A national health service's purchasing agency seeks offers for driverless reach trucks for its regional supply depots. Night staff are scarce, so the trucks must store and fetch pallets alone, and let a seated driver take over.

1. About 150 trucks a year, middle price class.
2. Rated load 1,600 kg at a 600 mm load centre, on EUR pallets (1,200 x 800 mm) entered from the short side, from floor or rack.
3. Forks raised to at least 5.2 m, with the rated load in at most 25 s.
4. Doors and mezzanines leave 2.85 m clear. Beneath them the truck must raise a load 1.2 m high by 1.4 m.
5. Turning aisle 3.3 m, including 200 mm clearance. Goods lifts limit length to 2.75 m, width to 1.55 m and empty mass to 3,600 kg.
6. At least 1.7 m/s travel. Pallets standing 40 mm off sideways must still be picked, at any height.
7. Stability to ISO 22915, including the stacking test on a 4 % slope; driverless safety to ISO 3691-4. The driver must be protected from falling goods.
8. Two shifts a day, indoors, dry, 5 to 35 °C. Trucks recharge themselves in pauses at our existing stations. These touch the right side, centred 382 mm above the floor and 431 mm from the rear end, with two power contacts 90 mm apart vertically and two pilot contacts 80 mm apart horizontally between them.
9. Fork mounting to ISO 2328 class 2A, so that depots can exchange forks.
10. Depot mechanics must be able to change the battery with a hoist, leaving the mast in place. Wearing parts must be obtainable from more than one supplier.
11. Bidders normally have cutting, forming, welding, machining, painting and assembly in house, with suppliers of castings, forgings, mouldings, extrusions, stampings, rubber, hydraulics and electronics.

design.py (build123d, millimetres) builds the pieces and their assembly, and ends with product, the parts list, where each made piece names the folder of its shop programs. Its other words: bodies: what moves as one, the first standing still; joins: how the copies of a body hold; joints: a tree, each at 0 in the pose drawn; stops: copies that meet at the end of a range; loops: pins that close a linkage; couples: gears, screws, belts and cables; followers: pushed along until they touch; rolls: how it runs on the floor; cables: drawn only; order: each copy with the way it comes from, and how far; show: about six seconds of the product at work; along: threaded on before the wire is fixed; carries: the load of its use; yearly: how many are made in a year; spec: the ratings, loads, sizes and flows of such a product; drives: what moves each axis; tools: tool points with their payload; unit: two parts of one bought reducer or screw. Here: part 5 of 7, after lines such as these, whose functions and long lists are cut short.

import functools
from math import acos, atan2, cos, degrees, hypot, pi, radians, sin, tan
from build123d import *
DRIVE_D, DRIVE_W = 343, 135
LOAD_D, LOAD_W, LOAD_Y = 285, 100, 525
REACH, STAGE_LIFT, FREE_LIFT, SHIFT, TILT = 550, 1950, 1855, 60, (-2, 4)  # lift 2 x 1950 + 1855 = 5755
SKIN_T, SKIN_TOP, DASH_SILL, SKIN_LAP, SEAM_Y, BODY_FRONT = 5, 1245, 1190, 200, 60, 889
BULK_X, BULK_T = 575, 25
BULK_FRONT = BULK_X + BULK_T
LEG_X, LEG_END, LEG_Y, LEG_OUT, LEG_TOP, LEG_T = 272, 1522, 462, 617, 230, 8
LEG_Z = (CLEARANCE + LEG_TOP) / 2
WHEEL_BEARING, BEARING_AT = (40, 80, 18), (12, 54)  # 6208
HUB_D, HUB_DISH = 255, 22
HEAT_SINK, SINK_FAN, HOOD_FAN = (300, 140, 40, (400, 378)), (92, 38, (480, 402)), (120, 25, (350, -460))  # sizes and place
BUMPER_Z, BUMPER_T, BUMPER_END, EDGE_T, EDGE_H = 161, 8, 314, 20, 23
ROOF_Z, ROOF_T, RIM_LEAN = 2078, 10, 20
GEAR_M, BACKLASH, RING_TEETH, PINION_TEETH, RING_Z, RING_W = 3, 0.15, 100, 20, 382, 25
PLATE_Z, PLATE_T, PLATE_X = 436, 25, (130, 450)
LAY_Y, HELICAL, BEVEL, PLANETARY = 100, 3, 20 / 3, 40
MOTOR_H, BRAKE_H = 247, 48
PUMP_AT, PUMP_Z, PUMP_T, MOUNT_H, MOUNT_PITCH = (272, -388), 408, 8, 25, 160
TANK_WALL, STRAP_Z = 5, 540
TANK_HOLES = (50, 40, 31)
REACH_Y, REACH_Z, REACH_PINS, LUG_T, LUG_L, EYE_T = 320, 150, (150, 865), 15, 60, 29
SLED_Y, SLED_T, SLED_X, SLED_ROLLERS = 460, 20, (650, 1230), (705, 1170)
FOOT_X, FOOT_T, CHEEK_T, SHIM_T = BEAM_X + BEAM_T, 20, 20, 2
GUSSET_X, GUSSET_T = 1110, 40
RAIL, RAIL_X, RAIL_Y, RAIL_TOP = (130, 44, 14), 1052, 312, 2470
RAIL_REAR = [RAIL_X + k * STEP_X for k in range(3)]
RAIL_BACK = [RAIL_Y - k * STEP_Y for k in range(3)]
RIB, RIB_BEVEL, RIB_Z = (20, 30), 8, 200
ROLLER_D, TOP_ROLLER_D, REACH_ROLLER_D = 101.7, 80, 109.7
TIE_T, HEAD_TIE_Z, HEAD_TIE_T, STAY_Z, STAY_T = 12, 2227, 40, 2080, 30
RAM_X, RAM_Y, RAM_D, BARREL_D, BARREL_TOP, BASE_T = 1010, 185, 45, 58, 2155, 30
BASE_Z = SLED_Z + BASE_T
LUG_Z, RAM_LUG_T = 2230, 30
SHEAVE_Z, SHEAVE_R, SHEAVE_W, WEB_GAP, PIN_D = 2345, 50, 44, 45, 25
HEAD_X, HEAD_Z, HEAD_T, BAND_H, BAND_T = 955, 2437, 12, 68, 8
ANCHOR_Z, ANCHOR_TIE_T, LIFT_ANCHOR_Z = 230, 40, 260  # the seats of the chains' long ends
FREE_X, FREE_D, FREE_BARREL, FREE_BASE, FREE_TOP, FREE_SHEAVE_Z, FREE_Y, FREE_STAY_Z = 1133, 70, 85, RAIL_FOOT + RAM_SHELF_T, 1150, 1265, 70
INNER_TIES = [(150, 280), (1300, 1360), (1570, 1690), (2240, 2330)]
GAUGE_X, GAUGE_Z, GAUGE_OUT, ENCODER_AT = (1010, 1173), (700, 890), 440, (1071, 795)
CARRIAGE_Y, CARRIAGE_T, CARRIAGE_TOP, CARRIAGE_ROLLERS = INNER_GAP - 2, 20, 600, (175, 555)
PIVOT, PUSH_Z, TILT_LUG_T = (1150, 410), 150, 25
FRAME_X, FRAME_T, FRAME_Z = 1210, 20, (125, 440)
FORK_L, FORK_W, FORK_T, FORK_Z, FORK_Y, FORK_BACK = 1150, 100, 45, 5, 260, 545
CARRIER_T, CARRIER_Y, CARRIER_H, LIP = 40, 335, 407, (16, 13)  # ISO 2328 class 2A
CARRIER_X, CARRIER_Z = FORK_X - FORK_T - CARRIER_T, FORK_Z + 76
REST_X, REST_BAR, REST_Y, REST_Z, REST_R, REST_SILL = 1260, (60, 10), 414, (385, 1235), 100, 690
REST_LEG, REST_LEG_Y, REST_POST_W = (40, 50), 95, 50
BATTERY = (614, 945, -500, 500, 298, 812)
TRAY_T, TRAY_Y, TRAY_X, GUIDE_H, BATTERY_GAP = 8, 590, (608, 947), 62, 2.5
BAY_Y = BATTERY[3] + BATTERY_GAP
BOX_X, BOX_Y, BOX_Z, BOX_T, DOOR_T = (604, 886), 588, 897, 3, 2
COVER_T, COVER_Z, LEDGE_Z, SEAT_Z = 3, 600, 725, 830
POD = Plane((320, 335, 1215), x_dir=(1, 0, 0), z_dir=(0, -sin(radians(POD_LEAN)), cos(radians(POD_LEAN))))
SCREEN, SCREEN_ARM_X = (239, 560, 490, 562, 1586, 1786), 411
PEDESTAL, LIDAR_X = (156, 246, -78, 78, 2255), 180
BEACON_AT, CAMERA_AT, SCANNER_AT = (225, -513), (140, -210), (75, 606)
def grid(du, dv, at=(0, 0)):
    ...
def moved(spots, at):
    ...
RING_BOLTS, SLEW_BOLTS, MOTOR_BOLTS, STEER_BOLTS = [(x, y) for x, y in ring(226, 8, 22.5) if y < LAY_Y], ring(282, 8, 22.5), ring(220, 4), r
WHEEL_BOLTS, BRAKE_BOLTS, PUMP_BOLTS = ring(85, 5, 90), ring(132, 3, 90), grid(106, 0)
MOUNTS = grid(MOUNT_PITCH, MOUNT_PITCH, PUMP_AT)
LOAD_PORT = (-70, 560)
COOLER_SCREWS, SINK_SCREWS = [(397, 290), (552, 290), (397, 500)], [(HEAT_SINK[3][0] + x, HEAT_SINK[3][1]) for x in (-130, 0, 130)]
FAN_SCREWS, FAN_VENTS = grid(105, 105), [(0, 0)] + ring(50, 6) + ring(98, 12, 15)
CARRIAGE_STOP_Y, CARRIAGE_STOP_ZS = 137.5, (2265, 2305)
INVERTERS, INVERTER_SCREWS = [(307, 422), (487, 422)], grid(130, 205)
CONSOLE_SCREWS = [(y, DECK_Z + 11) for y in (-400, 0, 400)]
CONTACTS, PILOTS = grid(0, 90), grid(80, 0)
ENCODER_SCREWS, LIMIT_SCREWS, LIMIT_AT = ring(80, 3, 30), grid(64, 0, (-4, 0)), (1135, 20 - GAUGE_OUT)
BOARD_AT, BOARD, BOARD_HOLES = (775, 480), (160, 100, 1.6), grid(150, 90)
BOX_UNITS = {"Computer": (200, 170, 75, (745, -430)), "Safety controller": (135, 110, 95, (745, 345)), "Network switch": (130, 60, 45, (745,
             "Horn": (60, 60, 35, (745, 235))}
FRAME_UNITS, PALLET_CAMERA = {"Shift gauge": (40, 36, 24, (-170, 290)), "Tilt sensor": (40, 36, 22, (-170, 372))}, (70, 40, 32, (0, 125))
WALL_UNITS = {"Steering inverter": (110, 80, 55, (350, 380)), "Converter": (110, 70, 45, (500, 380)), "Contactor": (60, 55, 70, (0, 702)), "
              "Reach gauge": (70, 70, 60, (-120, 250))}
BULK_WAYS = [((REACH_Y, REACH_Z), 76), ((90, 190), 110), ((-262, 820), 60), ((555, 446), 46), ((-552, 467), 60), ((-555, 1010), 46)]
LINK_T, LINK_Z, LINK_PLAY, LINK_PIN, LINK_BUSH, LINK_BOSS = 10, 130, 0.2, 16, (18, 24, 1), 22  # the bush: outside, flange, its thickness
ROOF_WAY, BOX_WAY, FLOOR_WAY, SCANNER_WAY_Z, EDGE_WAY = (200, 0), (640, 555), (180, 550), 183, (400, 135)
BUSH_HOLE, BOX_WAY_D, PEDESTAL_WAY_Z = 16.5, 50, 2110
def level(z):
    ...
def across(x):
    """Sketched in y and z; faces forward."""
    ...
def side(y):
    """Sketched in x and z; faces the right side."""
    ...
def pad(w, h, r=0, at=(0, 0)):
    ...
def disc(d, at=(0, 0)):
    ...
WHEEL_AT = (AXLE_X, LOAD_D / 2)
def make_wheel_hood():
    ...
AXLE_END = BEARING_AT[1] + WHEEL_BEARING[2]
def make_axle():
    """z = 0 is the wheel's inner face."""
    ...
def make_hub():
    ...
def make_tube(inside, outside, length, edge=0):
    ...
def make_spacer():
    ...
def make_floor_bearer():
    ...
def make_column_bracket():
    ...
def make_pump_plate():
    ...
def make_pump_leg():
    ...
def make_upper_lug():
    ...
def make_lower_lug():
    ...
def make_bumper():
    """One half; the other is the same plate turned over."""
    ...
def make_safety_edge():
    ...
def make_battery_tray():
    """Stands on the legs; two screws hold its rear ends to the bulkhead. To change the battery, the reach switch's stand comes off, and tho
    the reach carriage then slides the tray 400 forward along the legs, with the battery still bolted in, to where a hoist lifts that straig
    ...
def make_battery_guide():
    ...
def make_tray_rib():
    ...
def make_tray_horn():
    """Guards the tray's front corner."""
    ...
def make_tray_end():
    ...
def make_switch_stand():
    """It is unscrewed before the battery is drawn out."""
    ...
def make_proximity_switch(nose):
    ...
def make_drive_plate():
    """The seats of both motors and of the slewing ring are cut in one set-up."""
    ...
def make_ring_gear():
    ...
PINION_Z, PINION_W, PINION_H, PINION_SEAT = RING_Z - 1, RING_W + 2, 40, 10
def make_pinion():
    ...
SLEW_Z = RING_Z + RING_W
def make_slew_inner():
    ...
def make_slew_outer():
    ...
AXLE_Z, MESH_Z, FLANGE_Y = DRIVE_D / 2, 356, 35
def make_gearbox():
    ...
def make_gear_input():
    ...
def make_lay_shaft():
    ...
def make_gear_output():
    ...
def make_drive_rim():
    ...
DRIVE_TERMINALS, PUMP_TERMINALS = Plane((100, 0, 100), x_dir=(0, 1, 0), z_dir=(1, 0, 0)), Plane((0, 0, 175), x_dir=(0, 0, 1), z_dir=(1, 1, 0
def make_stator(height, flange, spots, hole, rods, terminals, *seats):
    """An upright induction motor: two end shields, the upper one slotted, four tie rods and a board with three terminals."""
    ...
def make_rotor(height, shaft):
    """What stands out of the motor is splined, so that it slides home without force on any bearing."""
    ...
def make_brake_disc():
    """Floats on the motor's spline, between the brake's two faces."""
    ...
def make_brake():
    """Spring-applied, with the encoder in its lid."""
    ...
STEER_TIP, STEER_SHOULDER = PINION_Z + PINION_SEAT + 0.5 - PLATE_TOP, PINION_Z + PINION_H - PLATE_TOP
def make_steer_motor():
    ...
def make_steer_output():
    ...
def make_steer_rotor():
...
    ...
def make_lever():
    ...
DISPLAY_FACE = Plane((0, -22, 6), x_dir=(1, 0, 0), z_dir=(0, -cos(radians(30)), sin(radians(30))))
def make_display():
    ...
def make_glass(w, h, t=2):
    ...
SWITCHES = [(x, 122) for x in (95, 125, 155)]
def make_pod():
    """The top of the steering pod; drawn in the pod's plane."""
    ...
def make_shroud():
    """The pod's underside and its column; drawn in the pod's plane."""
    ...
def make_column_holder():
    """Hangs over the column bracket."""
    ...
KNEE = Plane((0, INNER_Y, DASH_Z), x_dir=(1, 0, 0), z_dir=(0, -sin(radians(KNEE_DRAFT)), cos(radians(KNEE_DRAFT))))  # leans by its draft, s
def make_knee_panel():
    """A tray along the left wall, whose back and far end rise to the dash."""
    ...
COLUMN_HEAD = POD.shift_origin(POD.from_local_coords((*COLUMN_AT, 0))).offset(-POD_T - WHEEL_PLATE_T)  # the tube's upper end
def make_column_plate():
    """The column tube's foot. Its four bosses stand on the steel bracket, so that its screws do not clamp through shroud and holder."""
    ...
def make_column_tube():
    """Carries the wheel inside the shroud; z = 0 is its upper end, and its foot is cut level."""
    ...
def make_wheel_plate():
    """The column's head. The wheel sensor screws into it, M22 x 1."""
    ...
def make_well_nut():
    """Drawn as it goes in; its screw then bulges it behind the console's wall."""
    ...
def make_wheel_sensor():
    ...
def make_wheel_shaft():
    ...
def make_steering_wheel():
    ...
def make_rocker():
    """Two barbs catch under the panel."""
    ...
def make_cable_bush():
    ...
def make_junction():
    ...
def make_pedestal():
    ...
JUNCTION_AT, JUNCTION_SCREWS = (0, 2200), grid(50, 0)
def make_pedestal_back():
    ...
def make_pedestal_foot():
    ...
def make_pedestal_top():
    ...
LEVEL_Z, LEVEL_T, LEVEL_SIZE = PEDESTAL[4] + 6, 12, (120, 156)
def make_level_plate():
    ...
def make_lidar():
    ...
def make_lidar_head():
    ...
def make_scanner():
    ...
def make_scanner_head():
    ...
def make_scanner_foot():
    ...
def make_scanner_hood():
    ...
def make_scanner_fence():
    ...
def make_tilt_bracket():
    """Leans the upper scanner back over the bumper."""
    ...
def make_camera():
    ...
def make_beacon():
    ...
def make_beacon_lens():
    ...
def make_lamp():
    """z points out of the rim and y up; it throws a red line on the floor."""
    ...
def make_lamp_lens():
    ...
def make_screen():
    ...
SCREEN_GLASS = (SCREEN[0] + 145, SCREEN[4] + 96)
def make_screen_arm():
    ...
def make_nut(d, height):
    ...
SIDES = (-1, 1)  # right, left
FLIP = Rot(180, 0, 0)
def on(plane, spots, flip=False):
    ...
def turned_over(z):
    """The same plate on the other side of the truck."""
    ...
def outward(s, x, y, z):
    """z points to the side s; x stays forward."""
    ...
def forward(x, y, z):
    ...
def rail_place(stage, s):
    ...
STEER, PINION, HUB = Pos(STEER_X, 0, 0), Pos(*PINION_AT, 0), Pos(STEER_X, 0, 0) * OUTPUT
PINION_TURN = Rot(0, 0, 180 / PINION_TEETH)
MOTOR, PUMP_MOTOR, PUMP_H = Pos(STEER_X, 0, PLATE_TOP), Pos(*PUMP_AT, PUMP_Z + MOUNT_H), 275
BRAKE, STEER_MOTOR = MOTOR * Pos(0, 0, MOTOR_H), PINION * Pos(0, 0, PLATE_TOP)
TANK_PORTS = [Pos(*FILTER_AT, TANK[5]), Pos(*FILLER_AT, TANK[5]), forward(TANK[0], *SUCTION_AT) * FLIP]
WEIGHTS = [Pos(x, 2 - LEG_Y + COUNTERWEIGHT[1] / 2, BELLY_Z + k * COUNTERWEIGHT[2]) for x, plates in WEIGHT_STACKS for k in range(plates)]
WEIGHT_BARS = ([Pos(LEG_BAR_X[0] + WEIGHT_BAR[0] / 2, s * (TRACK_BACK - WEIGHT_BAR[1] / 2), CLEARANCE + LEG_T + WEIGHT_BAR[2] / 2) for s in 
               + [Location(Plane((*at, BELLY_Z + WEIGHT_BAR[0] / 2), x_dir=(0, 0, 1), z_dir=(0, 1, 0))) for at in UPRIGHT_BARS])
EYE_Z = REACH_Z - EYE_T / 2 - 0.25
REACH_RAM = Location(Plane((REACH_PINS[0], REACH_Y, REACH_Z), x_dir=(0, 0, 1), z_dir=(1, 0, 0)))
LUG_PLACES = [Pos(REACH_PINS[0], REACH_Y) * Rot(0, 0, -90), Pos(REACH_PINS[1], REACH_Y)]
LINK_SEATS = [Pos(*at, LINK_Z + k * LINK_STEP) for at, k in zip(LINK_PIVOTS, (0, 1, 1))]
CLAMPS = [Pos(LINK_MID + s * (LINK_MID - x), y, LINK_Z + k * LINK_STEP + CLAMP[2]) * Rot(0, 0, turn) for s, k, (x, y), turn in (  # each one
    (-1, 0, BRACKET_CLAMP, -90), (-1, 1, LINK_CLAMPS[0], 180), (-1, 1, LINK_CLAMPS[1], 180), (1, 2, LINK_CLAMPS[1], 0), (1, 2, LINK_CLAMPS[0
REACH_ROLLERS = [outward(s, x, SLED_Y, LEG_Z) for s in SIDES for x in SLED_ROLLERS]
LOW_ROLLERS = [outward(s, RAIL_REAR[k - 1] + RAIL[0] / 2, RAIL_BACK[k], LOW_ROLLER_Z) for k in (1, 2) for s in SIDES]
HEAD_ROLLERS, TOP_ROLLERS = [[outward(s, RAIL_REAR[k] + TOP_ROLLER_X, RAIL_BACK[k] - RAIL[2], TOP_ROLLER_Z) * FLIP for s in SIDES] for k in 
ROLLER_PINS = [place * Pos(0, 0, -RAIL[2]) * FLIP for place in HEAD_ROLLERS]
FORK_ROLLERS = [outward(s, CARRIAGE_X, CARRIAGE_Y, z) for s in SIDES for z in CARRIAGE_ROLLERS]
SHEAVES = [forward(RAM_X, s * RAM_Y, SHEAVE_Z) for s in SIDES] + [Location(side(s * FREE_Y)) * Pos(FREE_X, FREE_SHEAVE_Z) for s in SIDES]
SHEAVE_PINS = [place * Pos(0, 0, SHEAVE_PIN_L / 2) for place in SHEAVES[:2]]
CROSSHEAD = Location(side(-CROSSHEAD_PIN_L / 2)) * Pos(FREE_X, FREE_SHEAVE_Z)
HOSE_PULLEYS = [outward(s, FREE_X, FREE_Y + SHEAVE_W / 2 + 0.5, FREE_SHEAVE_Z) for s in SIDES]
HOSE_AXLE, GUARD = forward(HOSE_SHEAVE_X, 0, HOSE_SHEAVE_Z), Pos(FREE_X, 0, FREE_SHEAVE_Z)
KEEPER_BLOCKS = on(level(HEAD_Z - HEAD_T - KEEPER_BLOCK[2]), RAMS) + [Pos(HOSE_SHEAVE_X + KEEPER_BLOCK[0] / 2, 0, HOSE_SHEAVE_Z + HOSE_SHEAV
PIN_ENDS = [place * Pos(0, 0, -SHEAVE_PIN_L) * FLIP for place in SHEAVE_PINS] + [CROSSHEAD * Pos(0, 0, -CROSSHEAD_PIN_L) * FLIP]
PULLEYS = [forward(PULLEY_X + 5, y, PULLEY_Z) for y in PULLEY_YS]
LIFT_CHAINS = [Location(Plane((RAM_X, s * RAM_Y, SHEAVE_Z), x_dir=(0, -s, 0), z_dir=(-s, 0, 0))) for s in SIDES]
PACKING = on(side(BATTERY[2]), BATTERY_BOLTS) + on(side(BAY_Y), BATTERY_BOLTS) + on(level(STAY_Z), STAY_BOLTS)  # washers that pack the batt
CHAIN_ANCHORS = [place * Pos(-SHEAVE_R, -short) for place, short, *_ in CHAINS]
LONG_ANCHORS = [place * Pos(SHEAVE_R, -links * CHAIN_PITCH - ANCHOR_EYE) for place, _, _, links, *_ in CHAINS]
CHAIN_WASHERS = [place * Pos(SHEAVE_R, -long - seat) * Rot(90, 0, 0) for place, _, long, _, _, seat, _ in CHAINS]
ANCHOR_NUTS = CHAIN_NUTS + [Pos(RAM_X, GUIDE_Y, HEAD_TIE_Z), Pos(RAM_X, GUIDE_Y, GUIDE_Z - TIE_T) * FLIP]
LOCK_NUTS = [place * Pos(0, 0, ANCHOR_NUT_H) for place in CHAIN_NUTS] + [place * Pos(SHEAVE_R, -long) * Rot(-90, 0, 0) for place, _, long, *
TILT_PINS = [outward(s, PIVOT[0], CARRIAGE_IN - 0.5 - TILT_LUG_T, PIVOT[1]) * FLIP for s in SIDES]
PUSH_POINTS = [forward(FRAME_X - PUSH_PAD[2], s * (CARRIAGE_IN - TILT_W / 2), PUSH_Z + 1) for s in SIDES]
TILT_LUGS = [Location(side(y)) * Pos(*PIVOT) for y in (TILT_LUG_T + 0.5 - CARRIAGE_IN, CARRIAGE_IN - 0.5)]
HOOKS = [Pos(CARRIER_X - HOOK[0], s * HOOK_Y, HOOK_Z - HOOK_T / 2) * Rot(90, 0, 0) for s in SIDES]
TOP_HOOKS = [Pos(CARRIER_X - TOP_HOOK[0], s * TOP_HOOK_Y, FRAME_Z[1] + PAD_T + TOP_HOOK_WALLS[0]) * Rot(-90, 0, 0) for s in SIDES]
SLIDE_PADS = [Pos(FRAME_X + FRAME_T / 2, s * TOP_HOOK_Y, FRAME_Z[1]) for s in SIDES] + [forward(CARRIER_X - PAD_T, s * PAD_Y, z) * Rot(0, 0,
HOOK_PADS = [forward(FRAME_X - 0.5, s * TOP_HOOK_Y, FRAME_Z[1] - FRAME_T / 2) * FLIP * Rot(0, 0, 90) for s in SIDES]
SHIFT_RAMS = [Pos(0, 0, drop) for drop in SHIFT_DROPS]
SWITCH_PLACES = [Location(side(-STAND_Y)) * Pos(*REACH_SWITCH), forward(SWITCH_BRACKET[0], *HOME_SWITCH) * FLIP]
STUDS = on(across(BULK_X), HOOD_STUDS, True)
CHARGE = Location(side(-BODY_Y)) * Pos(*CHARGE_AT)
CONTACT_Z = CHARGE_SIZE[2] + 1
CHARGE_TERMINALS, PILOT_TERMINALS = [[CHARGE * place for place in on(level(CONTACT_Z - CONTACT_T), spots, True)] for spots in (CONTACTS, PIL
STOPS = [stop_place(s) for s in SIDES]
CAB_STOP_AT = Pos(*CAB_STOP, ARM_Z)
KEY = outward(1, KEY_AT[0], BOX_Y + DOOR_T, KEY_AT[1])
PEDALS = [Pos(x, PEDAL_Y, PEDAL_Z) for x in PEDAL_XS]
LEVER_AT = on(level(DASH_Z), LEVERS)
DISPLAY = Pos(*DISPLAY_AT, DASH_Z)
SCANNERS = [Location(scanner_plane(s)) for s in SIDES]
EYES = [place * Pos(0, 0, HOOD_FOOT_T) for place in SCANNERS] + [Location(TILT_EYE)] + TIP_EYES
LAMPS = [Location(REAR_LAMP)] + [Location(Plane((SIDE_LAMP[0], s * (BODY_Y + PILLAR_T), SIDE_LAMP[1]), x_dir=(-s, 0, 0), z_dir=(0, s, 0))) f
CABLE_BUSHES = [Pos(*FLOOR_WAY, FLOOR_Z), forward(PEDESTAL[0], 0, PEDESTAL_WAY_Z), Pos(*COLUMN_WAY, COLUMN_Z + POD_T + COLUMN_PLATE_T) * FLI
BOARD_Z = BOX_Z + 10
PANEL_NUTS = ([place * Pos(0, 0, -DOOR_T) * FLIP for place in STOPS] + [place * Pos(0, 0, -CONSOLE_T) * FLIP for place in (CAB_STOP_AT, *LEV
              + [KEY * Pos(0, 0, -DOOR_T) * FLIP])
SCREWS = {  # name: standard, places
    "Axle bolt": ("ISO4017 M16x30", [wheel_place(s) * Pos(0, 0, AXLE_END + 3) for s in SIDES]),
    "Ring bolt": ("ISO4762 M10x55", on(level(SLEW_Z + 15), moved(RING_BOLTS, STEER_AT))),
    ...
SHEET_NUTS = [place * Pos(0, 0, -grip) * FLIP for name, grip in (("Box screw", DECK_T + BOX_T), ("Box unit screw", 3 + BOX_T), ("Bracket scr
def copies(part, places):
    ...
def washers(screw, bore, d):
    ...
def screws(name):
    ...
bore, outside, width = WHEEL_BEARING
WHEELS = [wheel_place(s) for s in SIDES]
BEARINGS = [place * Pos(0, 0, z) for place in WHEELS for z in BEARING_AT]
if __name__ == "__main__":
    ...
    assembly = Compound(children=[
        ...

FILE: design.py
        *copies(make_wheel_hood(), [Location(side(y)) * Pos(*WHEEL_AT) for y in (-LEG_Y, LEG_OUT)]),  # Wheel hood
        *copies(make_axle(), WHEELS),  # Axle
        *copies(make_hub(), WHEELS),  # Hub
        *copies(make_tube(HUB_D + 0.1, LOAD_D, LOAD_W, 4), WHEELS),  # Load tyre
        *copies(make_tube(bore, 54, width), BEARINGS),  # Wheel bearing inner
        *copies(make_tube(54.04, outside + 0.02, width, 1), BEARINGS),  # Wheel bearing outer
        *copies(make_spacer(), [place * Pos(0, 0, BEARING_AT[0] + width) for place in WHEELS]),  # Spacer
        *copies(make_tube(17, 50, 3), [place * Pos(0, 0, AXLE_END) for place in WHEELS]),  # Axle washer
        make_floor_bearer(),  # Floor bearer-1
        make_column_bracket(),  # Column bracket-1
        *copies(make_pump_leg(), [Pos(*at) for at in grid(208, 0, PUMP_AT)]),  # Pump leg
        make_pump_plate(),  # Pump plate-1
        *copies(make_lower_lug(), [place * Pos(0, 0, EYE_Z - LUG_T) for place in LUG_PLACES]),  # Lower lug
        *copies(make_upper_lug(), [place * Pos(0, 0, EYE_Z + EYE_T + 0.5) for place in LUG_PLACES]),  # Upper lug
        *copies(make_bumper(), [turned_over(BUMPER_Z - BUMPER_T / 2), Pos()]),  # Bumper
        make_safety_edge(),  # Safety edge-1
        make_battery_tray(),  # Battery tray-1
        *copies(make_battery_guide(), [Pos(0, -BAY_Y), Pos(0, BAY_Y + TRAY_T)]),  # Battery guide
        *copies(make_tray_rib(), [Pos(x, s * (BAY_Y + TRAY_T), BATTERY[4]) * Rot(0, 0, 90 + 90 * s) for s in SIDES for x in (780, 915)]),  # Tray rib
        *copies(make_tray_horn(), [Pos(0, -TRAY_Y), Pos(0, TRAY_Y + TRAY_T)]),  # Tray horn
        *copies(make_tray_end(), [Pos(x, y) for x in (0, BULK_FRONT - TRAY_X[1]) for y in (-TRAY_Y - BAY_Y - 1, 0)]),  # Tray end
        make_side_tab(),  # Side tab-1
        make_front_tab(),  # Front tab-1
        make_kick_plate(),  # Kick plate-1
        make_duct(),  # Duct-1
        make_switch_stand(),  # Switch stand-1
        SWITCH_PLACES[0] * make_proximity_switch(10),  # Reach switch-1
        SWITCH_PLACES[1] * make_proximity_switch(HOME_NOSE),  # Home switch-1
        *copies(make_nut(12, 4), [place * Pos(0, 0, -t) * FLIP for place, t in zip(SWITCH_PLACES, (3, 5))]),  # Switch nut
        make_drive_plate(),  # Drive plate-1
        STEER * Pos(0, 0, RING_Z) * make_ring_gear(),  # Ring gear-1
        PINION * Pos(0, 0, PINION_Z) * PINION_TURN * make_pinion(),  # Pinion-1
        PINION * Pos(0, 0, PINION_Z + PINION_SEAT - 2.5) * make_tube(10.5, 30, 2.5),  # Pinion washer-1
        STEER * Pos(0, 0, SLEW_Z) * make_slew_inner(),  # Slewing ring inner-1
        STEER * Pos(0, 0, SLEW_Z) * make_slew_outer(),  # Slewing ring outer-1
        STEER * make_gearbox(),  # Gearbox-1
        STEER * make_gear_input(),  # Gear input-1
        STEER * Pos(0, LAY_Y) * make_lay_shaft(),  # Lay shaft-1
        HUB * make_gear_output(),  # Gear output-1
        HUB * make_drive_rim(),  # Drive rim-1
        HUB * Pos(0, 0, -DRIVE_W / 2) * make_tube(270, DRIVE_D, DRIVE_W, 10),  # Drive tyre-1
        MOTOR * make_stator(MOTOR_H, disc(240), MOTOR_BOLTS, 11, 45, DRIVE_TERMINALS, (level(MOTOR_H), BRAKE_BOLTS, 6, 16)),  # Drive stator-1
        MOTOR * make_rotor(MOTOR_H, (-72, MOTOR_H + 35)),  # Drive rotor-1
        BRAKE * make_brake(),  # Brake-1
        BRAKE * Pos(0, 0, 6) * make_brake_disc(),  # Brake disc-1
        STEER_MOTOR * make_steer_motor(),  # Steering motor-1
        STEER_MOTOR * PINION_TURN * make_steer_output(),  # Steering output-1
        STEER_MOTOR * make_steer_rotor(),  # Steering rotor-1
        PUMP_MOTOR * make_stator(PUMP_H, pad(200, 200, 20), grid(MOUNT_PITCH, MOUNT_PITCH), 9, 0, PUMP_TERMINALS, (level(-10), PUMP_BOLTS, 10, -22), (level(-10), [(0, 0)], PUMP_PILOT[0], -PUMP_PILOT[1])),  # Pump stator-1
        PUMP_MOTOR * make_rotor(PUMP_H, (-60, PUMP_H - 5)),  # Pump rotor-1
        PUMP_MOTOR * Pos(0, 0, -10) * make_pump(),  # Pump-1
        PUMP_MOTOR * Pos(0, 0, -10) * make_pump_shaft(),  # Pump shaft-1
        *copies(make_mount(), on(level(PUMP_Z), MOUNTS)),  # Rubber mount
        make_tank(),  # Tank-1
        make_tank_strap(),  # Tank strap-1
        make_tank_stop(),  # Tank stop-1
        TANK_PORTS[0] * make_grommet(TANK_HOLES[0], SEAL_WALL, TANK_WALL, 0.3),  # Filter seal-1
        TANK_PORTS[0] * Pos(0, 0, SEAL_FLANGE) * make_plug(TANK_HOLES[0] - 2 * SEAL_WALL, 160, 90, 48),  # Return filter-1
        TANK_PORTS[1] * make_grommet(TANK_HOLES[1], SEAL_WALL, TANK_WALL, 0.3),  # Filler seal-1
        TANK_PORTS[1] * Pos(0, 0, SEAL_FLANGE) * make_plug(TANK_HOLES[1] - 2 * SEAL_WALL, 30, 56, 40),  # Filler cap-1
        TANK_PORTS[2] * make_grommet(TANK_HOLES[2], SEAL_WALL, TANK_WALL, 0.3),  # Suction seal-1
        TANK_PORTS[2] * Pos(0, 0, SEAL_FLANGE) * make_plug(TANK_HOLES[2] - 2 * SEAL_WALL, 60, 36, 14),  # Suction strainer-1
        make_valve_block(),  # Valve block-1
        forward(BULK_X - 70, *LOAD_PORT) * FLIP * make_pressure_sensor(),  # Pressure sensor-1
        make_cooler(),  # Cooler plate-1
        make_heat_sink(),  # Heat sink-1
        Pos(*SINK_FAN[2], LEG_TOP - HEAT_SINK[2]) * make_fan(*SINK_FAN[:2]),  # Sink fan-1
        Pos(*HOOD_FAN[2], SEAT_Z - COVER_T) * make_fan(*HOOD_FAN[:2], FAN_SCREWS),  # Hood fan-1
        *copies(make_inverter(), on(level(LEG_TOP + COOLER_T), INVERTERS)),  # Inverter
        forward(BULK_X, *WALL_UNITS["Steering inverter"][3]) * FLIP * make_unit(*WALL_UNITS["Steering inverter"]),  # Steering inverter-1
        forward(BULK_X, *WALL_UNITS["Converter"][3]) * FLIP * make_unit(*WALL_UNITS["Converter"]),  # Converter-1
        forward(BULK_X, *WALL_UNITS["Contactor"][3]) * FLIP * make_unit(*WALL_UNITS["Contactor"]),  # Contactor-1
        forward(BULK_X, *WALL_UNITS["Fuse"][3]) * FLIP * make_unit(*WALL_UNITS["Fuse"]),  # Fuse-1
        forward(BULK_FRONT, *WALL_UNITS["Reach gauge"][3]) * make_unit(*WALL_UNITS["Reach gauge"]),  # Reach gauge-1
        REACH_RAM * make_reach_barrel(),  # Reach barrel-1
        REACH_RAM * make_reach_rod(),  # Reach rod-1
        *copies(make_shoulder_screw(25, 45, 20, LUG_T), [place * Pos(0, 0, EYE_Z) for place in LUG_PLACES]),  # Reach pin
        *copies(make_sled_side(), [Pos(0, s * (SLED_Y - SLED_T), LEG_Z) * Rot(90 + 90 * s, 0, 0) for s in SIDES]),  # Sled side
        make_sled_beam(),  # Sled beam-1
        *copies(make_cheek(), [Pos(0, -CHEEK_Y), Pos(0, CHEEK_Y + CHEEK_T)]),  # Cheek
        *copies(make_gusset(), [Pos(2 * GUSSET_X + GUSSET_T, 0) * Rot(0, 0, 180), Pos()]),  # Gusset
        *copies(make_saddle(), [Pos(2 * GUSSET_X - 50, 0) * Rot(0, 0, 180), Pos()]),  # Saddle
        *copies(make_buffer_block(), [outward(s, GUSSET_X + 28, SLED_Y - SLED_T, 365) for s in SIDES]),  # Buffer block
        *copies(make_roller(REACH_ROLLER_D), REACH_ROLLERS),  # Reach roller
        *copies(make_roller_hub(True), REACH_ROLLERS),  # Reach hub
        rail_place(0, -1) * make_right_outer_rail(),  # Right outer rail-1
        rail_place(0, 1) * make_left_outer_rail(),  # Left outer rail-1
        rail_place(1, -1) * make_right_middle_rail(),  # Right middle rail-1
        rail_place(1, 1) * make_left_middle_rail(),  # Left middle rail-1
        rail_place(2, -1) * make_right_inner_rail(),  # Right inner rail-1
        rail_place(2, 1) * make_left_inner_rail(),  # Left inner rail-1
        *copies(make_rib(), [Pos(RAIL_REAR[k - 1] + RAIL[2] + 1 + RIB[0] / 2, s * RAIL_BACK[k], RIB_Z) * Rot(0, 0, 90 - 90 * s) for k in (1, 2) for s in SIDES]),  # Rib
        *copies(make_roller(ROLLER_D), LOW_ROLLERS + FORK_ROLLERS),  # Mast roller
        *copies(make_roller_hub(True), LOW_ROLLERS + FORK_ROLLERS),  # Mast hub
        *copies(make_roller(TOP_ROLLER_D), TOP_ROLLERS),  # Top roller
        *copies(make_roller_hub(True), TOP_ROLLERS),  # Top hub
        *copies(make_roller(TOP_ROLLER_D), HEAD_ROLLERS),  # Head roller
        *copies(make_roller_hub(False), HEAD_ROLLERS),  # Head hub
        *copies(make_roller_pin(), ROLLER_PINS),  # Roller pin
        *copies(make_foot_plate(), [Pos(0, -RAIL_Y), Pos(0, RAIL_Y + FOOT_T)]),  # Foot plate
        *copies(make_mast_shim(), [Pos(0, -RAIL_Y - FOOT_T), Pos(0, CHEEK_Y)]),  # Mast shim
        make_base_plate(),  # Base plate-1
        *copies(make_roller_pad(), [Pos(0, -RAIL_Y), Pos(0, RAIL_Y + 25)]),  # Roller pad
        make_head_tie(),  # Head tie-1
        make_right_stay(),  # Right stay-1
        make_left_stay(),  # Left stay-1
        make_guide_lug(),  # Guide lug-1
        make_tie_gusset(),  # Tie gusset-1
        make_switch_bracket(),  # Switch bracket-1
        make_gauge_plate(),  # Gauge plate-1
        make_gauge(),  # Height gauge-1
        Location(side(-GAUGE_OUT)) * Pos(*ENCODER_AT) * make_gauge_encoder(),  # Height encoder-1
        Pos(*LIMIT_AT, GAUGE_Z[1]) * make_limit_switch(),  # Limit switch-1
        *copies(make_main_barrel(), [Pos(*at, BASE_Z) * Rot(0, 0, 90 - 90 * s) for s, at in zip(SIDES, RAMS)]),  # Lift barrel
        *copies(make_band_clip(), [Pos(*RAMS[1], z) for z in BAND_CLIP_ZS]),  # Band clip
        *copies(make_lift_rod(), on(level(BASE_Z), RAMS)),  # Lift rod
        *copies(make_nut(16, 8), on(level(LUG_Z + RAM_LUG_T), RAMS)),  # Rod nut
        make_low_tie(),  # Low tie-1
        *copies(make_ram_lug(), [turned_over(LUG_Z + RAM_LUG_T / 2), Pos()]),  # Ram lug
        *copies(make_sheave_web(), [Pos(RAM_X + x, s * RAM_Y) for x in (WEB_GAP / 2, -WEB_GAP / 2 - TIE_T) for s in SIDES]),  # Sheave web
        *copies(make_keeper_block(), KEEPER_BLOCKS),  # Keeper block
        make_hose_hanger(),  # Hose hanger-1
        HOSE_AXLE * Pos(0, 0, 0.5) * make_hose_sheave(),  # Hose sheave-1
        HOSE_AXLE * make_shoulder_screw(PIN_D, HOSE_SHEAVE_W + 1, 20, TIE_T),  # Hose sheave screw-1
        make_head_band(),  # Head band-1
        make_head_plate(),  # Head plate-1
        Location(side(HEAD_BAR_Y)) * Pos(HEAD_X + 1 + HEAD_RIB[0] / 2, HEAD_Z + HEAD_RIB[1] / 2) * make_head_rib(),  # Head rib-1
        Location(side(HEAD_BAR_Y)) * Pos(HEAD_X - HEAD_BEAD[0] / 2, HEAD_Z - HEAD_BEAD[1] / 2) * make_head_bead(),  # Head bead-1
        make_pulley_bracket(),  # Pulley bracket-1
        make_pulley_ear(),  # Pulley ear-1
        *copies(make_pulley(), [place * Pos(0, 0, 0.5) for place in PULLEYS]),  # Pulley
        *copies(make_shoulder_screw(12, PULLEY_W + 1, 10, 11), PULLEYS),  # Pulley screw
        *copies(make_nut(10, 5), [place * Pos(0, 0, -5) * FLIP for place in PULLEYS]),  # Pulley nut
        *copies(make_sheave_race(), SHEAVES),  # Sheave race
        *copies(make_sheave(), SHEAVES),  # Sheave
        *copies(make_sheave_pin(), SHEAVE_PINS),  # Sheave pin
        CROSSHEAD * make_crosshead_pin(),  # Crosshead pin-1
        *copies(make_hose_pulley(), HOSE_PULLEYS),  # Hose pulley
        *copies(make_tube(10.5, 30, 2.5), PIN_ENDS),  # Pin washer
        *copies(make_lift_chain(), LIFT_CHAINS),  # Lift chain
        *copies(make_free_chain(), SHEAVES[2:]),  # Free chain
        forward(RAM_X, GUIDE_Y, HEAD_TIE_Z - HEAD_TIE_T) * make_guide_chain(),  # Guide chain-1
        *copies(make_chain_anchor(ANCHOR_STUD), CHAIN_ANCHORS),  # Chain anchor
        *copies(make_chain_anchor(LIFT_STUD), LONG_ANCHORS[:2]),  # Lift anchor
        *copies(make_chain_anchor(FREE_STUD), LONG_ANCHORS[2:]),  # Free anchor
        GUARD * make_chain_guard(),  # Chain guard-1
        *copies(make_tube(*CHAIN_WASHER), CHAIN_WASHERS),  # Chain washer
        *copies(make_nut(16, ANCHOR_NUT_H), ANCHOR_NUTS),  # Anchor nut
        *copies(make_nut(16, LOCK_NUT_H), LOCK_NUTS),  # Lock nut
        make_foot_tie(),  # Foot tie-1
        *copies(make_waist_tie(), [Pos(), Pos(0, 0, FREE_STAY_Z - INNER_TIES[1][0])]),  # Waist tie
        make_chest_tie(),  # Chest tie-1
        make_top_tie(),  # Top tie-1
        *copies(make_carriage_stop(), [Pos(0, s * CARRIAGE_STOP_Y) for s in SIDES]),  # Carriage stop
        *copies(make_anchor_block(), [Pos(RAM_X, s * (RAM_Y - SHEAVE_R), LIFT_ANCHOR_Z) for s in SIDES]),  # Anchor block
        make_ram_shelf(),  # Ram shelf-1
        make_free_stay(),  # Free stay-1
        Pos(FREE_X, 0, FREE_BASE) * make_lift_barrel(FREE_D, FREE_BARREL, FREE_TOP - FREE_BASE, FREE_LIFT / 2),  # Free barrel-1
        Pos(FREE_X, 0, FREE_BASE) * make_free_rod(),  # Free rod-1
        make_right_roller_plate(),  # Right roller plate-1
        make_left_roller_plate(),  # Left roller plate-1
        make_anchor_tie(),  # Anchor tie-1
        make_carriage_tie(),  # Carriage tie-1
        make_wire_arm(),  # Wire arm-1
        Pos(0, -CARRIAGE_IN, PUSH_Z + 1) * make_right_tilt_block(),  # Right tilt block-1
        Pos(0, CARRIAGE_IN, PUSH_Z + 1) * make_left_tilt_block(),  # Left tilt block-1
        make_selector_valve(),  # Selector valve-1

        *copies(make_tilt_plunger(), PUSH_POINTS),  # Tilt plunger
        *copies(make_push_pad(), PUSH_POINTS),  # Push pad
        make_tilt_frame(),  # Tilt frame-1
        *copies(make_tilt_lug(), TILT_LUGS),  # Tilt lug
        *copies(make_tube(TILT_PIN_D + 0.06, TILT_BUSH_D + 0.08, CARRIAGE_T), [outward(s, PIVOT[0], CARRIAGE_IN, PIVOT[1]) for s in SIDES]),  # Tilt bush
        *copies(make_tilt_pin(), TILT_PINS),  # Tilt pin
        make_carrier(),  # Carrier-1
        *copies(make_hook(), HOOKS),  # Hook
        *copies(make_top_hook(), TOP_HOOKS),  # Top hook
        *copies(make_wear_plate(*HOOK_PAD), HOOK_PADS),  # Hook pad
        *copies(make_wear_plate(*SLIDE_PAD), SLIDE_PADS),  # Slide pad
        *copies(make_shift_barrel(), SHIFT_RAMS),  # Shift barrel
        *copies(make_shift_rod(), SHIFT_RAMS),  # Shift rod
        forward(FRAME_X + FRAME_T, *FRAME_UNITS["Shift gauge"][3]) * make_unit(*FRAME_UNITS["Shift gauge"]),  # Shift gauge-1
        forward(FRAME_X + FRAME_T, *FRAME_UNITS["Tilt sensor"][3]) * make_unit(*FRAME_UNITS["Tilt sensor"]),  # Tilt sensor-1
        forward(CARRIER_X + CARRIER_T, *PALLET_CAMERA[3]) * make_unit(*PALLET_CAMERA),  # Pallet camera-1
        *copies(make_fork(), [Pos(0, s * FORK_Y) for s in SIDES]),  # Fork
        *copies(make_latch_pin(), [Pos(0, s * FORK_Y) for s in SIDES]),  # Latch pin
        make_rest_hoop(),  # Backrest hoop-1
        make_rest_sill(),  # Backrest sill-1
        *copies(make_rest_post(), [Pos(0, s * y) for y in REST_POST_YS for s in SIDES]),  # Backrest post
        *copies(make_rest_leg(), [Pos(0, s * REST_LEG_Y) for s in SIDES]),  # Backrest leg
        make_rest_rail(),  # Backrest rail-1
        make_rest_cam(),  # Backrest cam-1
        Pos(*FORK_EYE_AT, REST_SILL) * make_fork_eye(),  # Pallet sensor-1
        make_battery(),  # Battery-1
        *copies(make_battery_handle(), [outward(s, HANDLE_AT[0], BATTERY[3], HANDLE_AT[1]) * Rot(0, 0, 90 + 90 * s) for s in SIDES]),  # Battery handle
        *copies(make_gland(), on(level(BATTERY[5]), GLANDS)),  # Battery gland
        *copies(make_tube(13, 24, BATTERY_GAP), PACKING),  # Battery washer
        make_box(),  # Box-1
        *copies(make_box_end(), [Pos(), Pos(2 * BOX_MID, 0) * Rot(0, 0, 180)]),  # Box end
        make_right_door(),  # Right door-1
        make_left_door(),  # Left door-1
        KEY * make_key_switch(),  # Key switch-1
        Pos(*BOX_UNITS["Horn"][3], BOX_FLOOR) * make_unit(*BOX_UNITS["Horn"]),  # Horn-1
        Pos(*BOX_UNITS["Computer"][3], BOX_FLOOR) * make_unit(*BOX_UNITS["Computer"]),  # Computer-1
        Pos(*BOX_UNITS["Safety controller"][3], BOX_FLOOR) * make_unit(*BOX_UNITS["Safety controller"]),  # Safety controller-1
        Pos(*BOX_UNITS["Network switch"][3], BOX_FLOOR) * make_unit(*BOX_UNITS["Network switch"]),  # Network switch-1
        Pos(*BOX_UNITS["Inertial sensor"][3], BOX_FLOOR) * make_unit(*BOX_UNITS["Inertial sensor"]),  # Inertial sensor-1
        Pos(*BOARD_AT, BOARD_Z) * make_board(),  # Interface board-1
        *copies(make_tube(3, 4.2, 10), on(level(BOX_Z), moved(BOARD_HOLES, BOARD_AT))),  # Standoff
        *copies(make_stop_body(56, 8), STOPS),  # Side stop
        *copies(make_stop_knob(40), [place * Pos(0, 0, 8) for place in STOPS]),  # Side stop knob
        CAB_STOP_AT * make_stop_body(44, 24),  # Cab stop-1
        CAB_STOP_AT * Pos(0, 0, 24) * make_stop_knob(50),  # Cab stop knob-1
        *copies(make_nut(22, 4), PANEL_NUTS),  # Panel nut
        CHARGE * make_charge_block(),  # Charge block-1
        *copies(make_contact(), [CHARGE * place for place in on(level(CONTACT_Z - CONTACT_T), CONTACTS)]),  # Charge plate
        *copies(make_pilot_contact(), [CHARGE * place for place in on(level(CONTACT_Z - CONTACT_T), PILOTS)]),  # Pilot plate
        *copies(make_nut(8, STUD_NUT_L), CHARGE_TERMINALS),  # Contact stud nut
        *copies(make_cable_lug(8), [place * Pos(0, 0, STUD_NUT_L) for place in CHARGE_TERMINALS]),  # Charge lug
        *copies(make_nut(8, 6.8), [place * Pos(0, 0, STUD_NUT_L + 2) for place in CHARGE_TERMINALS]),  # Charge lug nut
        *copies(make_nut(4, STUD_NUT_L), PILOT_TERMINALS),  # Pilot stud nut
        *copies(make_cable_lug(4), [place * Pos(0, 0, STUD_NUT_L) for place in PILOT_TERMINALS]),  # Pilot lug
        *copies(make_nut(4, 3.2), [place * Pos(0, 0, STUD_NUT_L + 1) for place in PILOT_TERMINALS]),  # Pilot lug nut
        make_floor(),  # Floor-1
        make_mat(),  # Mat-1
        *copies(make_pedal_case(), PEDALS),  # Pedal case
        *copies(make_pedal(), PEDALS),  # Pedal
        make_apron(),  # Apron-1
        make_apron_bead(),  # Apron bead-1
        make_motor_cover(),  # Motor cover-1
        make_seat_bearer(),  # Seat bearer-1
        *copies(make_shoulder_screw(12, 10.2, 10, 15), STUDS),  # Hood stud
        make_hood_keeper(),  # Hood keeper-1
        make_seat_pan(),  # Seat pan-1
        make_seat_cushion(),  # Seat cushion-1
        make_seat_back(),  # Seat back-1
        make_seat_belt(),  # Seat belt-1
        make_console(),  # Console-1
        make_armrest(),  # Armrest-1
        make_shield(),  # Shield-1
        *copies(make_lever_base(), LEVER_AT),  # Lever base
        *copies(make_lever(), LEVER_AT),  # Lever
        DISPLAY * make_display(),  # Display-1
        DISPLAY * Location(DISPLAY_FACE) * Pos(0, 50) * make_glass(112, 76),  # Display glass-1
        make_column_holder(),  # Column holder-1
        Location(KNEE) * make_knee_panel(),  # Knee panel-1
        Location(POD) * make_shroud(),  # Shroud-1
        Location(POD) * make_pod(),  # Pod-1
        Location(POD) * make_wheel_sensor(),  # Wheel sensor-1
        Location(POD) * make_wheel_shaft(),  # Wheel shaft-1
        Location(POD) * make_steering_wheel(),  # Steering wheel-1
        *copies(make_rocker(), on(POD, SWITCHES)),  # Rocker switch
        make_pedestal(),  # Pedestal-1
        make_pedestal_back(),  # Pedestal back-1
        forward(PEDESTAL[1] - 3, *JUNCTION_AT) * FLIP * make_junction(),  # Roof junction-1
        make_pedestal_foot(),  # Pedestal foot-1
        make_pedestal_top(),  # Pedestal top-1
        make_level_plate(),  # Level plate-1
        make_lidar(),  # Lidar-1
        Pos(LIDAR_X, 0, LEVEL_Z + LEVEL_T + 55) * make_lidar_head(),  # Lidar head-1
        make_tilt_bracket(),  # Scanner bracket-1
        *copies(make_scanner(), EYES),  # Scanner
        *copies(make_scanner_head(), EYES),  # Scanner head
        *copies(make_scanner_foot(), SCANNERS),  # Scanner foot
        *copies(make_scanner_fence(), SCANNERS),  # Scanner fence
        *copies(make_scanner_hood(), SCANNERS),  # Scanner hood
        Pos(*CAMERA_AT, ROOF_Z) * make_camera(),  # Camera-1
        forward(CAMERA_AT[0] - 24, CAMERA_AT[1], ROOF_Z + 43) * FLIP * make_glass(54, 30),  # Camera glass-1
        Pos(*BEACON_AT, ROOF_Z) * make_beacon(),  # Beacon-1
        Pos(*BEACON_AT, ROOF_Z) * make_beacon_lens(),  # Beacon lens-1
        *copies(make_lamp(), LAMPS),  # Lamp
        *copies(make_lamp_lens(), LAMPS),  # Lamp lens
        make_screen(),  # Screen-1
        Location(side(SCREEN[2] - 3)) * Pos(*SCREEN_GLASS) * make_glass(214, 136),  # Screen glass-1
        make_screen_arm(),  # Screen arm-1
        *screws("Axle bolt"),  # Axle bolt
        *screws("Ring bolt"),  # Ring bolt
        *screws("Slew bolt"),  # Slew bolt
        *screws("Wheel bolt"),  # Wheel bolt
        *screws("Motor bolt"),  # Motor bolt
        *screws("Brake screw"),  # Brake screw
        *screws("Steering motor bolt"),  # Steering motor bolt
        *screws("Pinion bolt"),  # Pinion bolt
        *screws("Plate bolt"),  # Plate bolt
        *screws("Pump bolt"),  # Pump bolt
        *screws("Mount screw"),  # Mount screw
        *screws("Strap screw"),  # Strap screw
        *screws("Valve bolt"),  # Valve bolt
        *screws("Cooler screw"),  # Cooler screw
        *screws("Inverter screw"),  # Inverter screw
        *screws("Wall unit screw"),  # Wall unit screw
        *screws("Box unit screw"),  # Box unit screw
        *screws("Board screw"),  # Board screw
        *screws("Box screw"),  # Box screw
        *screws("Battery bolt"),  # Battery bolt
        *screws("Sink screw"),  # Sink screw
        *screws("Fan screw"),  # Fan screw
        *screws("Door screw"),  # Door screw
        *screws("Stand screw"),  # Stand screw
        *screws("Reach stop screw"),  # Reach stop screw
        *screws("Roller pin screw"),  # Roller pin screw
        *screws("Carriage stop screw"),  # Carriage stop screw
        *screws("Guard screw"),  # Guard screw
        *screws("Top hook screw"),  # Top hook screw
        *screws("Slide pad screw"),  # Slide pad screw
        *screws("Hook pad screw"),  # Hook pad screw
        *screws("Frame unit screw"),  # Frame unit screw
        *screws("Pallet camera screw"),  # Pallet camera screw
        *screws("Mast bolt"),  # Mast bolt
        *screws("Ram bolt"),  # Ram bolt
        *screws("Free ram bolt"),  # Free ram bolt
        *screws("Pin bolt"),  # Pin bolt
        *screws("Anchor screw"),  # Anchor screw
        *screws("Gauge screw"),  # Gauge screw
        *screws("Encoder screw"),  # Encoder screw
        *screws("Limit switch screw"),  # Limit switch screw
        *screws("Tilt bolt"),  # Tilt bolt
        *screws("Hook screw"),  # Hook screw
        *screws("Keeper screw"),  # Keeper screw
        *screws("Selector screw"),  # Selector screw
        *screws("Shift screw"),  # Shift screw
        *screws("Shift rod bolt"),  # Shift rod bolt
        *screws("Backrest bolt"),  # Backrest bolt
        *screws("Fork eye screw"),  # Fork eye screw
        *screws("Floor screw"),  # Floor screw
        *screws("Pedal screw"),  # Pedal screw
        *screws("Apron screw"),  # Apron screw
        *screws("Apron end screw"),  # Apron end screw
        *screws("Seat bolt"),  # Seat bolt
        *screws("Hood keeper screw"),  # Hood keeper screw
        *screws("Console screw"),  # Console screw
        *screws("Shield screw"),  # Shield screw
        *screws("Knee screw"),  # Knee screw
        *screws("Column screw"),  # Column screw
        *screws("Pod screw"),  # Pod screw
        *screws("Charge screw"),  # Charge screw
        *washers("Knee screw", 5.3, 10),  # Knee washer
        make_column_plate(),  # Column plate-1
        Location(COLUMN_HEAD) * make_column_tube(),  # Column tube-1
        Location(POD) * make_wheel_plate(),  # Wheel plate-1
        *copies(make_well_nut(), on(across(BODY_FRONT - SKIN_T), CONSOLE_SCREWS)),  # Well nut
        *copies(make_nut(5, 4.7), SHEET_NUTS),  # Sheet nut
        *washers("Charge screw", 5.3, 10),  # Charge washer
        *copies(make_cable_bush(), CABLE_BUSHES),  # Cable bush
        *copies(make_grommet(60, 2, BULK_T - 2, 0.02), [forward(BULK_FRONT, *BULK_WAYS[k][0]) for k in (2, 4)]),  # Way bush
        forward(BULK_X, *BULK_WAYS[3][0]) * FLIP * make_grommet(BULK_WAYS[3][1], 1.5, BULK_T - 2, 0.02),  # Duct bush-1
        forward(BULK_X, *BULK_WAYS[1][0]) * FLIP * make_grommet(BULK_WAYS[1][1], 3, BULK_T - 2, 0.02),  # Loop bush-1
        Pos(*BOX_WAY, BOX_FLOOR) * make_grommet(BOX_WAY_D, 2, BOX_T - 1.5, 0.02),  # Box bush-1
        *screws("Contact screw"),  # Contact screw
        *screws("Pilot screw"),  # Pilot screw
        *screws("Contact stud"),  # Contact stud
        *screws("Pilot stud"),  # Pilot stud
        *screws("Tip scanner screw"),  # Tip scanner screw
        *screws("Tip bracket screw"),  # Tip bracket screw
        *screws("Scanner screw"),  # Scanner screw
        *screws("Scanner foot screw"),  # Scanner foot screw
        *screws("Scanner hood screw"),  # Scanner hood screw
        *screws("Upper scanner screw"),  # Upper scanner screw
        *screws("Bracket screw"),  # Bracket screw
        *screws("Junction screw"),  # Junction screw
        *screws("Pedestal bolt"),  # Pedestal bolt
        *screws("Level screw"),  # Level screw
        *screws("Lidar screw"),  # Lidar screw
        *screws("Trim screw"),  # Trim screw
        *screws("Camera screw"),  # Camera screw
        *screws("Beacon screw"),  # Beacon screw
        *screws("Lamp screw"),  # Lamp screw
        *screws("Arm screw"),  # Arm screw
        *screws("Screen screw"),  # Screen screw
    ])


# ---------------------------------------------------------------- Product
S355, S235 = "structural steel S355", "mild steel S235"
GREY, BLUE, TRIM, BLACK, ZINC = "#48484a paint", "#414a7c paint", "#444446 plastic", "#262628 plastic", "zinc steel"
COUNT = {name: len(places) for name, (_, places) in SCREWS.items()}
PIECES = {}


def made(material, finish, names):
    for entry in names.split(", "):
        name, _, count = entry.partition(" x")
        COUNT[name], PIECES[name] = int(count or 1), {"folder": name.lower().replace(" ", "_"), "material": material, "finish": finish}


def bought(what, count=1, **parts):
    """parts: piece name, with underscores = (finish, material, grams, threads)."""
    for key, (finish, material, grams, *threads) in parts.items():
        name = key.replace("_", " ")
        COUNT[name], PIECES[name] = count, {"bought": what, "finish": finish, "material": material, **({"grams": grams} if grams else {}), **({"threads": sum(threads, [])} if threads else {})}


def standard(what, name, count):
    COUNT[name], PIECES[name] = count, {"bought": what}


def thread(d, plane, spots, depth, male=False, pitch=None):
    """As drill() cuts it."""
    coarse = {3: 0.5, 4: 0.7, 5: 0.8, 6: 1, 8: 1.25, 10: 1.5, 12: 1.75, 14: 2, 16: 2, 20: 2.5, 22: 1}
    return [{"male": male, "d": d, "pitch": pitch or coarse[d], "from": tuple(plane.from_local_coords((*at, 0))), "to": tuple(plane.from_local_coords((*at, -depth)))} for at in spots]


def anchor_thread(stud):
    return thread(16, side(0), O, -stud, True)


O = [(0, 0)]
made(S355, GREY, "Bulkhead, Belly plate x2, Wall x2, Shelf, Ledge, Deck, Roof, Track x2, Axle plate x2, Floor bearer, Lower lug x2, Upper lug x2, Bumper x2, Battery guide x2, Tray rib x4, Tray horn x2, Tray end x4")
made(S355, GREY, "Right pillar, Left pillar, Front rim, Rear rim, Wheel hood x2, Skirt, Skid x2, Drive plate, Sled side x2, Sled beam, Cheek x2, Gusset x2, Saddle x2, Buffer block x2")
made(S355, GREY, "Right outer rail, Left outer rail, Right middle rail, Left middle rail, Right inner rail, Left inner rail, Foot plate x2, Base plate, Roller pad x2, Head tie, Right stay, Left stay, Guide lug")
made(S355, GREY, "Tie gusset, Switch bracket, Gauge plate, Low tie, Ram lug x2, Sheave web x4, Head band, Head plate, Head rib, Head bead, Pulley ear, Foot tie, Waist tie x2, Chest tie, Top tie, Anchor block x2, Ram shelf, Free stay")
made(S355, GREY, "Right roller plate, Left roller plate, Anchor tie, Carriage tie, Tilt frame, Tilt lug x2, Carrier, Hook x2, Top hook x2, Backrest leg x2, Backrest post x6")
made(S355, GREY, "Tip shoe x2, Link bracket x2, Hose link x2")
made(S355, GREY, "Screen arm, Reach stop x2, Keeper block x3, Hose hanger, Chain guard, Carriage stop x2")
made(S355, "steel", "Axle x2")
made(S235, GREY, "Right leg, Left leg, Column bracket, Column plate, Column tube, Wheel plate, Pump leg x2, Pump plate, Battery tray, Side tab, Front tab, Kick plate, Duct, Switch stand, Tank strap, Tank stop, Pulley bracket, Box, Box end x2, Floor, Apron, Seat bearer")
made(S235, GREY, "Backrest hoop, Backrest sill, Backrest rail, Backrest cam, Pedestal, Pedestal back, Pedestal foot, Pedestal top, Scanner bracket, Scanner foot x2, Scanner fence x2, Scanner hood x2")
made(S235, GREY, f"Leg bar x2, Counterweight x{len(WEIGHTS)}, Weight bar x{len(WEIGHT_BARS)}, Right door, Left door, Hood keeper, Right tip bracket, Left tip bracket, Wire arm")
made("stainless steel 304", "steel", "Mast shim x2")
made(S235, BLUE, "Right panel, Left panel, Front panel")
made("ductile iron", GREY, "Hub x2")
made("alloy steel 42CrMo4", "steel", "Ring gear, Pinion, Sheave pin x2, Crosshead pin, Tilt pin x2, Roller pin x2")
made("steel C45", "steel", "Spacer x2")
made("wear steel 450 HB", GREY, "Push pad x2, Rib x4")
made("aluminium 5052-H32", "aluminium", "Cooler plate")
made("aluminium 5052-H32", "#6c6c6e paint", "Level plate")
made("acetal (POM)", "white plastic", "Pulley x2, Hose pulley x2, Hose sheave")
made("phenolic laminate", TRIM, "Charge block")
made("copper", "copper", "Charge plate x2, Pilot plate x2")
made("HDPE", "#d8d4c4 plastic", "Tank")
made("ABS", TRIM, "Motor cover, Console, Shroud, Pod, Knee panel")
made("PC", "#2e2e30 plastic", "Shield")
made("PETG", TRIM, "Column holder, Steering wheel")
made("rubber", "#505052 rubber", "Mat")
made("foam", "#4a4a4c rubber", "Armrest")
made("FR4", "green plastic", "Interface board")

bought("polyurethane tyre 285 x 100 x 255, bonded to its hub", 2, Load_tyre=("#e08a10 plastic", "polyurethane", 2600))
bought("ball bearing 6208-2RS, 40 x 80 x 18", 4, Wheel_bearing_inner=("steel", "steel", 130), Wheel_bearing_outer=("steel", "steel", 240))
bought("washer ISO 7093 M16", 2, Axle_washer=(ZINC, "steel", 0))
bought("washer ISO 7093 M10", Pinion_washer=(ZINC, "steel", 0))
bought("washer ISO 7093 M10", 3, Pin_washer=(ZINC, "steel", 0))
bought("rubber safety edge 20 x 23, two-channel contact strip", Safety_edge=("#404042 rubber", "rubber", 900))
bought("sealed four-point slewing bearing 200 x 310 x 29", Slewing_ring_inner=("steel", "steel", 0), Slewing_ring_outer=("steel", "steel", 0, thread(10, level(PLATE_Z - SLEW_Z), SLEW_BOLTS, 26)))
bought("helical-bevel wheel gearbox 20:1, 1300 N m, taper roller bearings, oil bath", Gearbox=("#2a2a2c paint", "cast iron", 33000, thread(10, level(RING_Z), RING_BOLTS, 22)), Gear_input=("steel", "steel", 0),
       Lay_shaft=("steel", "steel", 0), Gear_output=("steel", "steel", 0, thread(14, level(FLANGE_Y), WHEEL_BOLTS, -20)))
bought("drive wheel 343 x 135, polyurethane on a steel rim", Drive_rim=("#2a2a2c paint", "steel", 0), Drive_tyre=("#e08a10 plastic", "polyurethane", 5600))
bought("induction motor 48 V 6.5 kW, 2200 rpm, 28 N m", Drive_stator=("aluminium", "steel", 27000, thread(6, level(MOTOR_H), BRAKE_BOLTS, 16)), Drive_rotor=("steel", "steel", 13000))
bought("spring-applied brake 24 V 45 W, 60 N m, with the motor's encoder and a two-channel safety encoder", Brake=("steel", "steel", 5200), Brake_disc=("steel", "steel", 400))
bought("steering motor 48 V 800 W, 3000 rpm, with planetary gearbox 40:1 and a two-channel absolute safety encoder", Steering_motor=("aluminium", "aluminium", 6800),
       Steering_output=("steel", "steel", 2200, thread(10, level(STEER_TIP), O, -26)), Steering_rotor=("steel", "steel", 1500))
bought("pump motor 48 V 11 kW, 2000 rpm", Pump_stator=("aluminium", "steel", 32000, thread(10, level(-10), PUMP_BOLTS, -22)), Pump_rotor=("steel", "steel", 15000))
bought("gear pump 19 cm3, 200 bar, SAE A flange, splined hollow shaft", Pump=("aluminium", "aluminium", 3100), Pump_shaft=("steel", "steel", 500))
bought("rubber buffer 36 x 25, M8 male and female", 4, Rubber_mount=("black rubber", "steel", 60, thread(8, level(0), O, 10, True), thread(8, level(MOUNT_H), O, 14)))
bought("tank-top return filter 60 l/min", Return_filter=("aluminium", "aluminium", 900))
bought("top-hat tank grommet, NBR", Filter_seal=("black rubber", "rubber NBR", 0))
bought("top-hat filler grommet, NBR", Filler_seal=("black rubber", "rubber NBR", 0))
bought("top-hat spigot grommet, NBR", Suction_seal=("black rubber", "rubber NBR", 0))
bought("rubber cable bush for a 60 hole", 2, Way_bush=("black rubber", "rubber", 0))
bought("filler and breather cap", Filler_cap=("red plastic", "PA6", 80))
bought("suction strainer with 25 mm spigot", Suction_strainer=(ZINC, "steel", 150))
bought("proportional valve block 24 V, five sections, relief 180 bar on the lift, 170 bar on the others", Valve_block=("steel", "steel", 12000, thread(14, across(BULK_X - 70), [LOAD_PORT], -16, pitch=1.5)))
bought("two-channel pressure sensor 250 bar, M14 x 1.5, 24 V, CANopen Safety", Pressure_sensor=("steel", "steel", 0, thread(14, level(0), O, 12, True, 1.5)))
bought("finned heat sink 300 x 140 x 40 with a guarded 92 mm fan 24 V 12 W, 0.07 K/W", Heat_sink=("aluminium", "aluminium", 0, thread(5, level(LEG_TOP), SINK_SCREWS, 12)), Sink_fan=(BLACK, "PA6", 230))
bought("axial fan 120 x 25, 24 V 14 W, 300 m3/h, with thermostat and finger guards", Hood_fan=(BLACK, "PA6", 260, thread(4, level(0), FAN_SCREWS, 12)))
bought("AC inverter 48 V 550 A, CAN", 2, Inverter=(BLACK, "aluminium", 3200))
bought("steering inverter 48 V 50 A, CAN, with its own 40 A fuse", Steering_inverter=(BLACK, "aluminium", 900))
bought("isolated converter 48 V to 24 V 400 W", Converter=("aluminium", "aluminium", 800))
bought("main contactor 48 V 600 A with precharge resistor and mirror contact, coil 24 V", Contactor=(BLACK, "PA6", 700))
bought("fuse holder with a 500 A main fuse and a 15 A branch fuse", Fuse=(BLACK, "PA6", 200))
bought("two-channel draw-wire encoder 1 m, CANopen Safety, 24 V", Reach_gauge=("aluminium", "aluminium", 500))
bought("double-acting hydraulic cylinder 50/30 x 550", Reach_barrel=(GREY, "steel", 0), Reach_rod=("chrome", "steel", 0))
bought("low-head shoulder screw 25 x 45, M20", 2, Reach_pin=("blackened steel", "steel", 0, thread(20, level(0), O, LUG_T, True)))
bought("low-head shoulder screw 12 x 36, M10", 2, Pulley_screw=(ZINC, "steel", 0, thread(10, level(0), O, 11, True)))
bought("low-head shoulder screw 25 x 49, M20", Hose_sheave_screw=(ZINC, "steel", 0, thread(20, level(0), O, TIE_T, True)))
bought("low-head shoulder screw 12 x 10, M10", len(STUDS), Hood_stud=(ZINC, "steel", 0, thread(10, level(0), O, 15, True)))
bought("low-head shoulder screw 16 x 11, M12", len(LINK_SEATS), Link_screw=(ZINC, "steel", 0, thread(12, level(0), O, LINK_T, True)))
bought("wrapped bronze flanged bush 16 x 18 x 11", len(LINK_SEATS), Link_bush=("bronze", "bronze", 0))
bought("hose clamp DIN 3015-1, size 5, 32 mm, with weld plate, cover plate and screws", len(CLAMPS), Hose_clamp=(BLACK, "steel", 200))
RING, ROLLER_HUB = ("#d4d4d4 paint", "steel", 0), ("steel", "steel", 0)
bought("combined track roller 109.7 x 32 with weld stub and adjustable side roller, greased for life", 4, Reach_roller=RING, Reach_hub=ROLLER_HUB)
bought("combined track roller 101.7 x 32 with weld stub and adjustable side roller, greased for life", 8, Mast_roller=RING, Mast_hub=ROLLER_HUB)
bought("combined track roller 80 x 32 with weld stub and adjustable side roller, greased for life", 2, Top_roller=RING, Top_hub=ROLLER_HUB)
